**Background**

Anglers who fish baitcasting reels in fresh and salt water often change the standard winding handle for a better one. We want to sell them a single-knob replacement handle. It should wind smoothly, hardly shake the rod in a fast retrieve, and look light, in black with one bright accent. It is a middle-priced accessory: cost matters, but finish and feel sell it.

**Goals**

- 30 N at the knob gives at least 1.5 N m at the shaft.
- Centre of mass within 3 mm of the shaft axis; total mass at most 50 g.
- A round knob 30 to 40 mm across, soft and sure in wet fingers. It spins freely, with at most 0.2 mm end play.
- The knob's widest line lies at most 25 mm outside the face under the handle nut.
- 60 N along the knob's axis, or square to it at the widest line, leaves no permanent bend.
- The owner can open the knob for oiling with household tools.

**Constraints**

- Fits the standard 8 x 5 mm flatted shaft with at most 0.15 mm play, under the reel's own nut. The lock plate's M2.5 screw sits 10 mm from the shaft axis, in line with the flats, on the side away from the knob.
- Clears by 2 mm a flat star drag of 30 mm radius lying 4 mm under the handle's seat. Farther out, nothing reaches more than 5 mm below that seat.
- The knob side swings within 80 mm radius, the other side within 60 mm.
- Salt spray, sand, sun and greasy hands.
- 30,000 a year.
- We have presses, lathes, mills and a finishing room. Suppliers offer castings, forgings, rubber, foam and plastic moulding, plating, anodising and standard hardware.

The designer's answer:

**Leverage, and the loads that follow**

1.5 N m from 30 N needs a crank of at least 50 mm. The 80 mm swing, less half of a 35 mm knob, allows 62.5 mm. I take 55 mm, which gives 30 × 0.055 = 1.65 N m and a swing of 72.5 mm.

Ordinary winding is 5 to 30 N and hard winding perhaps 40 N. The 60 N proof load sizes the parts. Along the knob's axis it bends the arm flatwise. Square to the axis it bends the spindle, because the fingers hold the knob well above the arm.

**Balancing one knob**

The knob with its spindle comes to about 14.5 g at 55 mm, so something must pull the other way. A plain aluminium tail of the arm's thickness, reaching the full 60 mm, would have to be over 50 mm wide. A separate aluminium slug of 17 g and 16.5 mm diameter would stand about 29 mm high. In 316 stainless steel the same diameter needs only 10.5 mm, and it polishes well and needs no plating against salt. I put it 44.5 mm from the shaft, so the tail reaches 52.8 mm. Moving it out to the limit would save about 2 g and cost 7 mm more swing.

With the arm's own slight surplus toward the knob, about 40 g mm, the balance is (14.5 × 55 + 40 − 17 × 44.5) / 42 ≈ 2 mm toward the knob.

**An arm that dips toward the reel**

With a flat arm the knob's widest line would lie 25.1 mm above the nut's face, just too far. Bending the knob limb 3 mm toward the reel brings it to 22.1 mm. Both limbs bend by 8° at 20 mm from the shaft, and each ends in a flat parallel to the hub; the weight's flat is 2 mm down. At 30 mm radius the underside has dropped 1.4 mm, which leaves 2.6 mm over the star.

The arm is 6061-T6 aluminium, 3.5 mm thick. Stainless sheet of 2.5 mm would bring the handle to about 54 g and, at the section worked out below, carry about 380 MPa, too much for annealed 316.

Two holes, 5 and 4 mm, lighten the knob limb to the eye. They save only 0.3 g, and the larger one makes the weakest section: two webs of 2.1 mm, 28 mm from the knob axis. At 60 N the stress there is 60 × 28 / (4.2 × 3.5² / 6) = 196 MPa. A 3 mm arm would reach 267 MPa, over the alloy's least yield of 240. For now I keep the holes for their look and pay with the extra half millimetre.

At this volume a progressive die should pay for itself against milling from plate. The die wants one thickness, rounded corners and easy bends, so the inside bend radius is 28 mm, eight thicknesses. The 2.1 mm webs are too narrow to punch beside, so those holes are drilled. The drive hole is broached to 8.1 x 5.1 mm, for 0.1 mm play. A shallow arc relieves the middle of each flat, so the shaft bears near the corners, where its lever is longest.

**A spindle that stays put**

A spindle held by a nut behind the arm would need at least 2.7 mm for a thin M5 nut. Added to the 3 mm dip, that breaks the 5 mm limit. Instead the spindle has a knurled stud, 5.1 mm in a 5 mm hole, whose hollow end is rolled over behind the arm. The rim stands only 0.7 mm proud, 3.7 mm below the seat. The knurl also stops the spindle turning when the knob is serviced. The weight carries the same stud, so one hole size and one staking tool serve both.

The knob runs on two shielded stainless ball bearings, 5 x 8 x 2.5 mm. A plain bush would be cheaper, but it would drag more under load. The bearings sit 20 mm apart, with the upper one almost level with the widest line. From 60 N sideways it takes 60 × 21.15 / 20 = 63 N; with half the spacing it would take 127 N.

The post is 4.98 mm thick in 316 stainless. Its bending stress at the shoulder is 60 × 22.6 / 12.1 = 112 MPa. The stud, at the arm's face, carries 60 × 25.1 / 12.3 = 122 MPa. A 4 mm post would carry about 216 MPa, roughly the yield of annealed 316. The price is that knobs made for 4 mm posts don't fit.

The M3 knob screw seats on the spindle's tip, not on the bearing, so tightening it can't load the balls. A stock shim under the lower bearing, chosen from 0.1, 0.2 and 0.3 mm, sets the end play to a nominal 0.1 mm.

**What the fingers hold**

The grip is closed-cell EVA foam of 120 kg/m³. Its 14 cm³ weighs 1.7 g. Solid rubber would weigh about 15 g and need some 17 g more counterweight, which breaks the mass limit. The foam is pressed in a two-part mould that parts at the widest line, and is glued to an aluminium core.

The core is turned from bar and anodised all over. Steps in its bore push only on the bearings' outer rings. Its mouth is wider than a bearing, so the upper one drops in from the end.

A one-piece screw cap would drag the foam round as it tightens. I split it into a ring, which sits still and sinks 0.4 mm into the foam, and a screw with a 2.2 mm coin slot. The squeezed foam is meant to keep the screw taut; EVA creeps, so that must be tested after heat. Both are turned aluminium, anodised red, and they are the bright accent.

The bearings, shim and knob screw are bought in standard sizes.

**Putting it together**

Every made piece is finished first. The weight and the spindle are pressed into the arm from outside and staked behind. The grip is glued on the core. Shim and lower bearing go on the greased spindle, then the core, then the upper bearing through its mouth. The knob screw goes in with removable thread locker, and spin and end play are checked. The cap ring and its screw close the knob. The drive hole is gauged last.

**Against the brief**

- Torque: met, 1.65 ≥ 1.5 N m.
- Balance: met, about 2 ≤ 3 mm. Foam denser than about 170 kg/m³ would use up the margin.
- Mass: met, 42 ≤ 50 g.
- Knob: diameter met, 35 mm (30 to 40). End play is 0.1 mm, up to 0.05 more from the shim steps, plus the bearings' own; the sum must be worked out against 0.2 mm, then tested along with wet grip, feel and free spin.
- Widest line: met, 22.1 ≤ 25 mm.
- Proof load: to be tested. The arm's plain bending stress of 196 MPa passes, but I estimate about 265 MPa at the hole's edge, so the weakest strip may yield there. The section as a whole starts to yield only at 60 × 240 / 196 = 73 N, so I expect no lasting bend. That isn't proof: before release the 5 mm hole must go, which brings its section down to 60 × 28 / (9.2 × 3.5² / 6) = 89 MPa. While that hole stays, sideways winding also twists its webs. A 60 N push slanting toward the reel and outward along the arm would reach about 262 MPa even without the edge effect, which is beyond what the brief asks and beyond what I can promise. The upper bearing's 63 N sideways, and 60 N of thrust through a single bearing, must be checked against the bearings' ratings.
- Oiling: met. A coin opens the cap and a screwdriver frees the knob.
- Shaft: nominal play 0.1 ≤ 0.15 mm, but the tolerances of hole and shaft have yet to be fitted into the 0.05 mm left.
- Lock screw: met, 10 mm from the axis on the weight's side.
- Star drag: met, 2.6 ≥ 2 mm clear. A star of that size less than 3.4 mm under the seat would need a spacer.
- Depth below the seat: met, 3.7 ≤ 5 mm.
- Swing: met, 72.5 ≤ 80 and 52.8 ≤ 60 mm.
- Salt, sand and sun: to be tested. Nothing is truly sealed, and stainless studs in aluminium invite corrosion if the handle is never rinsed. The knurls cut through the anodising, so a sealant in the stud holes has to be added before the salt-spray test.
- Cost: not costed. The die, the turned parts and the bearings need pricing first.

design.py (build123d, millimetres) builds the pieces and their assembly, and ends with product, the parts list, where each made piece names the folder of its shop programs. Its other words: bodies: what moves as one, the first standing still; joins: how the copies of a body hold; joints: a tree, each at 0 in the pose drawn; order: each copy with the way it comes from, and how far; show: about six seconds of the product at work; stands: false if it is held, hung or bolted down; mounted: what a wall, door or bench holds; set: formed after fitting; part_of: the larger machine; carries: the load of its use; yearly: how many are made in a year; spec: the ratings, loads, sizes and flows of such a product.

FILE: design.py
from math import pi, radians, tan

from build123d import *


# Arm; places count from the drive axis toward the knob
CRANK_R, WEIGHT_R = 55, 44.5
ARM_T = 3.5
ARM_EDGE = 0.4  # rounding of the outer face's edge
HUB_W, HUB_HALF, HUB_R = 19.4, 17.5, 6
ROOT_W, KNOB_TIP_W, WEIGHT_TIP_W, NECK_R = 9.4, 8.6, 8, 3
EYE_D, EYE_HOLE = 12.6, 5  # round ends under knob and weight
DRIVE_D, DRIVE_AF = 8.1, 5.1  # fits the standard 8 x 5 mm reel drive shaft
RELIEF_L, RELIEF_DEPTH = 4, 0.55  # shallow arc in the middle of each flat
LOCK_X, LOCK_THREAD = -10, 2.5  # for the screw of the reel's lock plate
LIGHT_HOLES = [(27, 5), (36, 4)]  # place, diameter
BEND_X, BEND_ANGLE, BEND_R = 20, 8, 28  # both limbs are swept toward the reel
WEIGHT_SWEEP, KNOB_SWEEP = 2, 3  # each ends in a flat parallel to the hub

# Studs of weight and spindle
KNURL_D, KNURL_L = EYE_HOLE + 0.1, 2.8  # straight knurl
TUBE_D, TUBE_BORE, TUBE_DEPTH = 4.9, 3.5, 0.5  # the hollow begins inside the arm
STAKE_D, STAKE_H, STAKE_R = 6.6, 0.7, 0.5

# Counterweight
WEIGHT_D, WEIGHT_H, WEIGHT_CHAMFER = 16.5, 10.5, 1
CROWN_H, CROWN_R = 1, 25
LAND_D, DIMPLE_D, DIMPLE_DEPTH = 7.8, 6.8, 0.8
WEIGHT_FOOT_D, WEIGHT_FOOT_H = 14, 2

# Two miniature ball bearings
BEARING_BORE, BEARING_D, BEARING_W = 5, 8, 2.5  # MR85
RACE_WALL, BALL_D, BALL_PLAY = 0.5, 1, 0.02
BEARING_SPAN = 20  # the upper one lies in the grip's widest part
POST_D, SEAT_D = BEARING_BORE - 0.02, BEARING_D + 0.03  # slip fits; anodising takes 0.01 off the seats

# Spindle; heights count from the arm's face
COLLAR_D, COLLAR_H = 10, 2  # backs the stud while it is pressed in and staked
SHOULDER_D, SHOULDER_H = 5.8, 2.5
SHIM_BORE, SHIM_D, SHIM_T, END_PLAY = 5.1, 6, 0.2, 0.1  # stock shim for a 5 mm shaft
SCREW_D, SCREW_L, SCREW_HEAD_D, SCREW_HEAD_H = 3, 6, 5.6, 2.4
SCREW_TAP_DEPTH, SCREW_DRILL, SCREW_DRILL_DEPTH, CENTRE_D = 7, 2.5, 8.5, 3.6
CORE_Z = SHOULDER_H + SHIM_T
SPINDLE_H = CORE_Z + BEARING_SPAN + BEARING_W + END_PLAY

# Knob core; heights count from its foot
CORE_L, CORE_D, CORE_BORE = 30, 11, 7.2  # the bore's steps bear on the outer rings only
NECK_D, FLARE_Z, FLANGE_D, FLANGE_T, FLANGE_Z = 10, 3, 15, 1, 8
GLUE_GROOVES, GLUE_GROOVE_W, GLUE_GROOVE_D = (11, 14.5), 2, 10.2
CAP_THREAD, CAP_PITCH, CAP_TAP_DEPTH, CAP_DRILL, CAP_DRILL_DEPTH = 9, 0.75, 5.4, 8.3, 6.6

# Grip
GRIP_D, GRIP_TOP_D, GRIP_CROWN = 35, 21.5, 8
PLAY = 0.1  # between core, grip and cap ring
NIP = 0.4  # the cap ring sinks so far into the foam, which keeps the cap screw taut
GRIP_DRAFT = 0.5  # the bore widens toward the flange
GRIP_BORE = CORE_D + PLAY
GRIP_H = CORE_L - FLANGE_Z + NIP

# Cap ring and cap screw
RING_D, RING_RIM, RING_H, RING_DOME_R = 21, 0.6, 1.8, 30
RING_HOLES, RING_HOLE_D, RING_PCD, RING_TURN = 9, 3, 16.4, 21
RING_BORE, RING_FLOOR = 9.2, 0.8
SKIRT_D, SKIRT_H = 13.2, 2.5  # centres the ring on the core
HEAD_D, HEAD_RIM, HEAD_H, SEAM = 12, 1, 2.1, 0.1
SLOT_W, SLOT_DEPTH, SLOT_TURN = 2.2, 1.3, -39
CAP_SHANK, CAP_RELIEF_D, CAP_RELIEF_W = 5, 7.8, 1.5
RECESS_D = HEAD_D + 2 * SEAM

EDGE = 0.2  # chamfer on turned ends and drilled mouths
LEAD = 0.5  # chamfer on the cap's thread
ARM_Z = STAKE_H + KNOB_SWEEP + ARM_T  # the hub's outer face
SPINDLE_Z = ARM_Z - KNOB_SWEEP
KNOB_Z = SPINDLE_Z + CORE_Z
WEIGHT_FOOT_X, KNOB_FOOT_X = (BEND_X + sweep / tan(radians(BEND_ANGLE)) for sweep in (WEIGHT_SWEEP, KNOB_SWEEP))  # the second bends
UP = (Align.CENTER, Align.CENTER, Align.MIN)
DOWN = (Align.CENTER, Align.CENTER, Align.MAX)


def arm_outline(weight_x=-WEIGHT_R, knob_x=CRANK_R):
    """Diamond hub, two tapered limbs and two eyes."""
    half = [(weight_x, WEIGHT_TIP_W / 2), (-HUB_HALF, ROOT_W / 2), (0, HUB_W / 2), (HUB_HALF, ROOT_W / 2), (knob_x, KNOB_TIP_W / 2)]
    with BuildSketch() as outline:
        Polygon(*[(x, -y) for x, y in half], *half[::-1], align=None)
        with Locations((weight_x, 0), (knob_x, 0)):
            Circle(EYE_D / 2)
        fillet([v for v in outline.vertices() if abs(v.X) > 1 and abs(v.Y) > 1], NECK_R)
        fillet([v for v in outline.vertices() if abs(v.X) < 1], HUB_R)
    return outline.sketch


def drive_hole():
    """Round ends and two flats, which bear near their corners."""
    with BuildSketch() as hole:
        with BuildLine():
            relief = SagittaArc((-RELIEF_L / 2, DRIVE_AF / 2), (RELIEF_L / 2, DRIVE_AF / 2), RELIEF_DEPTH)
            Polyline(relief @ 1, (DRIVE_D, DRIVE_AF / 2), (DRIVE_D, 0), (-DRIVE_D, 0), (-DRIVE_D, DRIVE_AF / 2), relief @ 0)
        make_face()
        mirror(about=Plane.XZ)
        Circle(DRIVE_D / 2, mode=Mode.INTERSECT)
    return hole.sketch


def on_limb(x):
    """A place on the outer face of the knob's sloping limb, square to it."""
    return Pos(BEND_X, 0, -ARM_T / 2) * Rot(0, BEND_ANGLE, 0) * Pos(x - BEND_X, 0, ARM_T / 2)


def make_arm():
    """Origin on the drive axis, in the hub's outer face."""
    middle = [(CRANK_R + EYE_D, -KNOB_SWEEP), (KNOB_FOOT_X, -KNOB_SWEEP), (BEND_X, 0),
              (-BEND_X, 0), (-WEIGHT_FOOT_X, -WEIGHT_SWEEP), (-WEIGHT_R - EYE_D, -WEIGHT_SWEEP)]
    with BuildPart() as arm:
        with BuildSketch(Plane.XZ):
            with BuildLine():
                FilletPolyline([(x, z - ARM_T / 2) for x, z in middle], radius=BEND_R + ARM_T / 2)
                offset(amount=ARM_T / 2)
            make_face()
        extrude(amount=HUB_W, both=True)
        extrude(arm_outline(), amount=ARM_Z, both=True, mode=Mode.INTERSECT)
        outer = arm.faces().filter_by(lambda face: face.normal_at().Z > 0.5).edges()
        sides = arm.faces().filter_by(lambda face: abs(face.normal_at().Z) < 0.5).edges()
        fillet([edge for edge in outer if edge in sides], ARM_EDGE)
        extrude(drive_hole(), amount=ARM_T, both=True, mode=Mode.SUBTRACT)
        with Locations((-WEIGHT_R, 0, -WEIGHT_SWEEP), (CRANK_R, 0, -KNOB_SWEEP)):
            CounterSinkHole(EYE_HOLE / 2, EYE_HOLE / 2 + EDGE, counter_sink_angle=90)
        with Locations((LOCK_X, 0)):
            Hole(LOCK_THREAD / 2)
        for x, d in LIGHT_HOLES:
            with Locations(on_limb(x)):
                CounterSinkHole(d / 2, d / 2 + EDGE, counter_sink_angle=90)
    return arm.part


def stud(staked=True):
    """A knurled shank with a hollow end: rolled over behind the arm, or before staking a straight tube of the same volume."""
    with BuildPart() as rim:
        with Locations((0, 0, -ARM_T)):
            Cylinder(STAKE_D / 2, STAKE_H, align=DOWN)
        Hole(TUBE_BORE / 2)
        fillet(rim.edges().group_by(Axis.Z)[0], STAKE_R)
    tail = 0 if staked else rim.part.volume / (pi * (TUBE_D**2 - TUBE_BORE**2) / 4)
    with BuildPart() as pin:
        with BuildSketch(Plane.XZ):
            Polygon((0, 0), (0, TUBE_DEPTH - ARM_T), (TUBE_BORE / 2, TUBE_DEPTH - ARM_T), (TUBE_BORE / 2, -ARM_T - tail), (TUBE_D / 2, -ARM_T - tail),
                    (TUBE_D / 2, -KNURL_L - 2 * EDGE), (KNURL_D / 2, -KNURL_L), (KNURL_D / 2, 0), align=None)
        revolve(axis=Axis.Z)
        if staked:
            add(rim)
    return pin.part


def make_counterweight(staked=True):
    """A crowned and dimpled slug; origin on its seat."""
    r, edge = WEIGHT_D / 2, WEIGHT_H - CROWN_H
    floor, brow = (0, WEIGHT_H - DIMPLE_DEPTH), (r - WEIGHT_CHAMFER, edge)
    with BuildPart() as weight:
        with BuildSketch(Plane.XZ):
            with BuildLine():
                Polyline(floor, (0, 0), (WEIGHT_FOOT_D / 2, 0), (r, WEIGHT_FOOT_H), (r, edge - WEIGHT_CHAMFER), brow)
                land = Line((DIMPLE_D / 2, WEIGHT_H), (LAND_D / 2, WEIGHT_H))
                RadiusArc(land @ 1, brow, CROWN_R)
                TangentArc(floor, land @ 0, tangent=(1, 0))
            make_face()
        revolve(axis=Axis.Z)
        add(stud(staked))
    return weight.part


def make_spindle(staked=True):
    """Collar, a shoulder for the inner ring, and a plain post tapped for the knob screw; origin on its seat."""
    with BuildPart() as spindle:
        for d, h in (COLLAR_D, COLLAR_H), (POST_D, SPINDLE_H):
            Cylinder(d / 2, h, align=UP)
            chamfer(spindle.edges().sort_by(Axis.Z)[-1], EDGE)
        Cylinder(SHOULDER_D / 2, SHOULDER_H, align=UP)
        with Locations((0, 0, SPINDLE_H)):
            CounterBoreHole(SCREW_DRILL / 2, SCREW_D / 2, SCREW_TAP_DEPTH, SCREW_DRILL_DEPTH)
            CounterSinkHole(SCREW_D / 2, CENTRE_D / 2, SCREW_TAP_DEPTH, counter_sink_angle=60)
        add(stud(staked))
    return spindle.part


def make_shim():
    """Sets the knob's end play, between the spindle's shoulder and the lower inner ring."""
    with BuildPart() as shim:
        Cylinder(SHIM_D / 2, SHIM_T, align=UP)
        Hole(SHIM_BORE / 2)
    return shim.part


def make_inner_ring():
    with BuildPart() as ring:
        Cylinder(BEARING_BORE / 2 + RACE_WALL, BEARING_W)
        Hole(BEARING_BORE / 2)
        Torus((BEARING_BORE + BEARING_D) / 4, BALL_D / 2 + BALL_PLAY, mode=Mode.SUBTRACT)
    return ring.part


def make_outer_ring():
    with BuildPart() as ring:
        Cylinder(BEARING_D / 2, BEARING_W)
        Hole(BEARING_D / 2 - RACE_WALL)
        Torus((BEARING_BORE + BEARING_D) / 4, BALL_D / 2)
    return ring.part


def make_knob_screw():
    with BuildPart() as screw:
        Cylinder(SCREW_HEAD_D / 2, SCREW_HEAD_H, align=UP)
        fillet(screw.edges().sort_by(Axis.Z)[-1], SCREW_HEAD_H / 2)
        Cylinder(SCREW_D / 2, SCREW_L, align=DOWN)
    return screw.part


def make_core():
    """A neck that flares to the grip's flange, a grooved sleeve, two bearing seats and the cap's thread."""
    with BuildPart() as core:
        with BuildSketch(Plane.XZ):
            with BuildLine():
                flare = TangentArc((NECK_D / 2, FLARE_Z), (FLANGE_D / 2, FLANGE_Z - FLANGE_T), tangent=(0, 1))
                Polyline(flare @ 1, (FLANGE_D / 2, FLANGE_Z), (CORE_D / 2, FLANGE_Z), (CORE_D / 2, CORE_L - EDGE), (CORE_D / 2 - EDGE, CORE_L),
                         (0, CORE_L), (0, 0), (NECK_D / 2 - EDGE, 0), (NECK_D / 2, EDGE), flare @ 0)
            make_face()
            with Locations([(GLUE_GROOVE_D / 2, z) for z in GLUE_GROOVES]):
                Rectangle(CORE_D, GLUE_GROOVE_W, align=Align.MIN, mode=Mode.SUBTRACT)
        revolve(axis=Axis.Z)
        Cylinder(SEAT_D / 2, BEARING_W, align=UP, mode=Mode.SUBTRACT)
        with Locations((0, 0, CORE_L)):
            CounterBoreHole(CORE_BORE / 2, SEAT_D / 2, CORE_L - BEARING_SPAN)
            CounterBoreHole(CAP_DRILL / 2, CAP_THREAD / 2, CAP_TAP_DEPTH, CAP_DRILL_DEPTH)
    return core.part


def make_grip():
    """A flattened ball of moulded EVA foam, at its free length; origin on the face that meets the flange."""
    widest, mouth = (GRIP_D / 2, GRIP_H - GRIP_CROWN), (GRIP_BORE / 2 + GRIP_H * tan(radians(GRIP_DRAFT)), 0)
    with BuildPart() as grip:
        with BuildSketch(Plane.XZ):
            with BuildLine():
                ends = Polyline((FLANGE_D / 2, 0), mouth, (GRIP_BORE / 2, GRIP_H), (GRIP_TOP_D / 2, GRIP_H))
                TangentArc(widest, ends @ 1, tangent=(0, 1))
                TangentArc(widest, ends @ 0, tangent=(0, -1))  # underside
            make_face()
        revolve(axis=Axis.Z)
        with Locations((0, 0, GRIP_H)):
            Hole((SKIRT_D + PLAY) / 2, SKIRT_H + NIP + PLAY)
    return grip.part


def make_cap_ring():
    """A domed ring with nine chamfered holes and a recess for the cap screw's head; origin where it bears on the core."""
    with BuildPart() as ring:
        with BuildSketch(Plane.XZ):
            with BuildLine():
                dome = RadiusArc((RECESS_D / 2, RING_H), (RING_D / 2, RING_RIM), RING_DOME_R)
                Polyline(dome @ 1, (RING_D / 2, 0), (SKIRT_D / 2, 0), (SKIRT_D / 2, -SKIRT_H), (GRIP_BORE / 2 + EDGE, -SKIRT_H),
                         (GRIP_BORE / 2, EDGE - SKIRT_H), (GRIP_BORE / 2, 0), (RING_BORE / 2, 0), (RING_BORE / 2, RING_FLOOR),
                         (RECESS_D / 2, RING_FLOOR), dome @ 0)
            make_face()
        revolve(axis=Axis.Z)
        with PolarLocations(RING_PCD / 2, RING_HOLES):
            Hole(RING_HOLE_D / 2)
        chamfer(ring.edges(Select.LAST).filter_by(GeomType.BSPLINE), EDGE)
    return ring.part


def make_cap_screw():
    """A domed head with a coin slot, on a short M9 x 0.75 thread; origin under the head."""
    r = CAP_THREAD / 2
    with BuildPart() as screw:
        with BuildSketch(Plane.XZ):
            with BuildLine():
                dome = TangentArc((0, HEAD_H), (HEAD_D / 2, HEAD_RIM), tangent=(1, 0))
                Polyline(dome @ 1, (HEAD_D / 2, 0), (CAP_RELIEF_D / 2, 0), (CAP_RELIEF_D / 2, -CAP_RELIEF_W), (r, -CAP_RELIEF_W),
                         (r, LEAD - CAP_SHANK), (r - LEAD, -CAP_SHANK), (0, -CAP_SHANK), dome @ 0)
            make_face()
        revolve(axis=Axis.Z)
        with Locations((0, 0, HEAD_H)):
            Box(2 * HEAD_D, SLOT_W, SLOT_DEPTH, align=DOWN, mode=Mode.SUBTRACT)
    return screw.part


if __name__ == "__main__":
    lower, upper = (Location((CRANK_R, 0, KNOB_Z + BEARING_W / 2 + z)) for z in (0, BEARING_SPAN))
    assembly = Compound(children=[
        Location((0, 0, ARM_Z)) * make_arm(),  # Arm-1
        Location((-WEIGHT_R, 0, ARM_Z - WEIGHT_SWEEP)) * make_counterweight(),  # Counterweight-1
        Location((CRANK_R, 0, SPINDLE_Z)) * make_spindle(),  # Spindle-1
        Location((CRANK_R, 0, SPINDLE_Z + SHOULDER_H)) * make_shim(),  # Shim-1
        lower * make_inner_ring(),  # Lower bearing inner ring-1
        lower * make_outer_ring(),  # Lower bearing outer ring-1
        upper * make_inner_ring(),  # Upper bearing inner ring-1
        upper * make_outer_ring(),  # Upper bearing outer ring-1
        Location((CRANK_R, 0, SPINDLE_Z + SPINDLE_H)) * make_knob_screw(),  # Knob screw-1
        Location((CRANK_R, 0, KNOB_Z)) * make_core(),  # Knob core-1
        Location((CRANK_R, 0, KNOB_Z + FLANGE_Z)) * make_grip(),  # Grip-1
        Location((CRANK_R, 0, KNOB_Z + CORE_L), (0, 0, RING_TURN)) * make_cap_ring(),  # Cap ring-1
        Location((CRANK_R, 0, KNOB_Z + CORE_L + RING_FLOOR), (0, 0, SLOT_TURN)) * make_cap_screw(),  # Cap screw-1
    ])


def thread(male, d, pitch, z0, z1):
    return [{"male": male, "d": d, "pitch": pitch, "from": [0, 0, z0], "to": [0, 0, z1]}]


def from_above(*copies):
    return {"put": list(copies), "from": [0, 0, 1], "travel": 40}


bearing = {"bought": f"shielded stainless ball bearing SMR85ZZ {BEARING_BORE} x {BEARING_D} x {BEARING_W}",
           "material": "stainless steel 420", "finish": "stainless steel"}

product = {
    "name": "Counterweighted reel handle",
    "yearly": 30000,
    "part_of": "baitcasting reel",
    "stands": False,
    "mounted": ["Arm-1"],
    "pieces": {
        "Arm": {"folder": "arm", "material": "aluminium 6061-T6", "finish": "black anodised"},
        "Counterweight": {"folder": "counterweight", "material": "stainless steel 316", "finish": "polished stainless steel", "set": True},
        "Spindle": {"folder": "spindle", "material": "stainless steel 316", "finish": "stainless steel", "set": True},
        "Shim": {"bought": f"shim ring {BEARING_BORE} x {SHIM_D} x {SHIM_T}", "material": "stainless steel 304",
                 "finish": "stainless steel"},  # chosen from 0.1, 0.2 and 0.3 thick
        "Knob core": {"folder": "knob_core", "material": "aluminium 6061-T6", "finish": "black anodised",
                      "threads": thread(False, CAP_THREAD, CAP_PITCH, CORE_L, CORE_L - CAP_TAP_DEPTH)},
        "Grip": {"folder": "grip", "material": "foam", "finish": "black foam"},  # firm closed-cell EVA of 120 kg/m3
        "Cap ring": {"folder": "cap_ring", "material": "aluminium 6061-T6", "finish": "red anodised"},
        "Cap screw": {"folder": "cap_screw", "material": "aluminium 6061-T6", "finish": "red anodised",
                      "threads": thread(True, CAP_THREAD, CAP_PITCH, -CAP_RELIEF_W, -CAP_SHANK)},
        "Lower bearing inner ring": bearing,
        "Lower bearing outer ring": bearing,
        "Upper bearing inner ring": bearing,
        "Upper bearing outer ring": bearing,
        "Knob screw": {"bought": f"ISO7045 M{SCREW_D}x{SCREW_L}", "material": "stainless steel 316", "finish": "stainless steel"},
    },
    "bodies": {
        "crank": ["Arm-1", "Counterweight-1", "Spindle-1", "Shim-1", "Lower bearing inner ring-1", "Upper bearing inner ring-1", "Knob screw-1"],
        "knob": ["Knob core-1", "Lower bearing outer ring-1", "Upper bearing outer ring-1", "Grip-1", "Cap ring-1", "Cap screw-1"],
    },
    "joins": [
        ["Counterweight-1", "Arm-1", "press"],
        ["Counterweight-1", "Arm-1", "stake"],
        ["Spindle-1", "Arm-1", "press"],
        ["Spindle-1", "Arm-1", "stake"],
        ["Grip-1", "Knob core-1", "glue"],
        ["Knob screw-1", "Spindle-1", "glue"],  # removable thread locker
    ],
    "joints": [
        {"name": "knob", "type": "hinge", "on": "crank", "moves": "knob", "at": [CRANK_R, 0, KNOB_Z], "axis": [0, 0, 1]},
    ],
    "order": [
        {"put": ["Arm-1"]},
        from_above("Counterweight-1"),
        from_above("Spindle-1"),
        from_above("Shim-1"),
        from_above("Lower bearing inner ring-1", "Lower bearing outer ring-1"),
        {"group": "knob", "steps": [{"put": ["Knob core-1"]}, from_above("Grip-1")]},
        from_above("@knob"),
        from_above("Upper bearing inner ring-1", "Upper bearing outer ring-1"),
        from_above("Knob screw-1"),
        from_above("Cap ring-1"),
        from_above("Cap screw-1"),
    ],
    "show": [{"move": {"knob": 1080}, "seconds": 6, "steady": True}],
    "carries": [{"on": ["Grip-1"], "newtons": 40, "way": [0, -1, 0]}],  # hard winding; the proof load is 1.5 times this
    "spec": {"size": [126, 36, None], "grams": 42,
             "loads": [{"on": "Grip-1", "newtons": 40, "way": way} for way in ([0, 0, 1], [1, 0, 0])]},  # pulled along its spindle, and along the arm
}
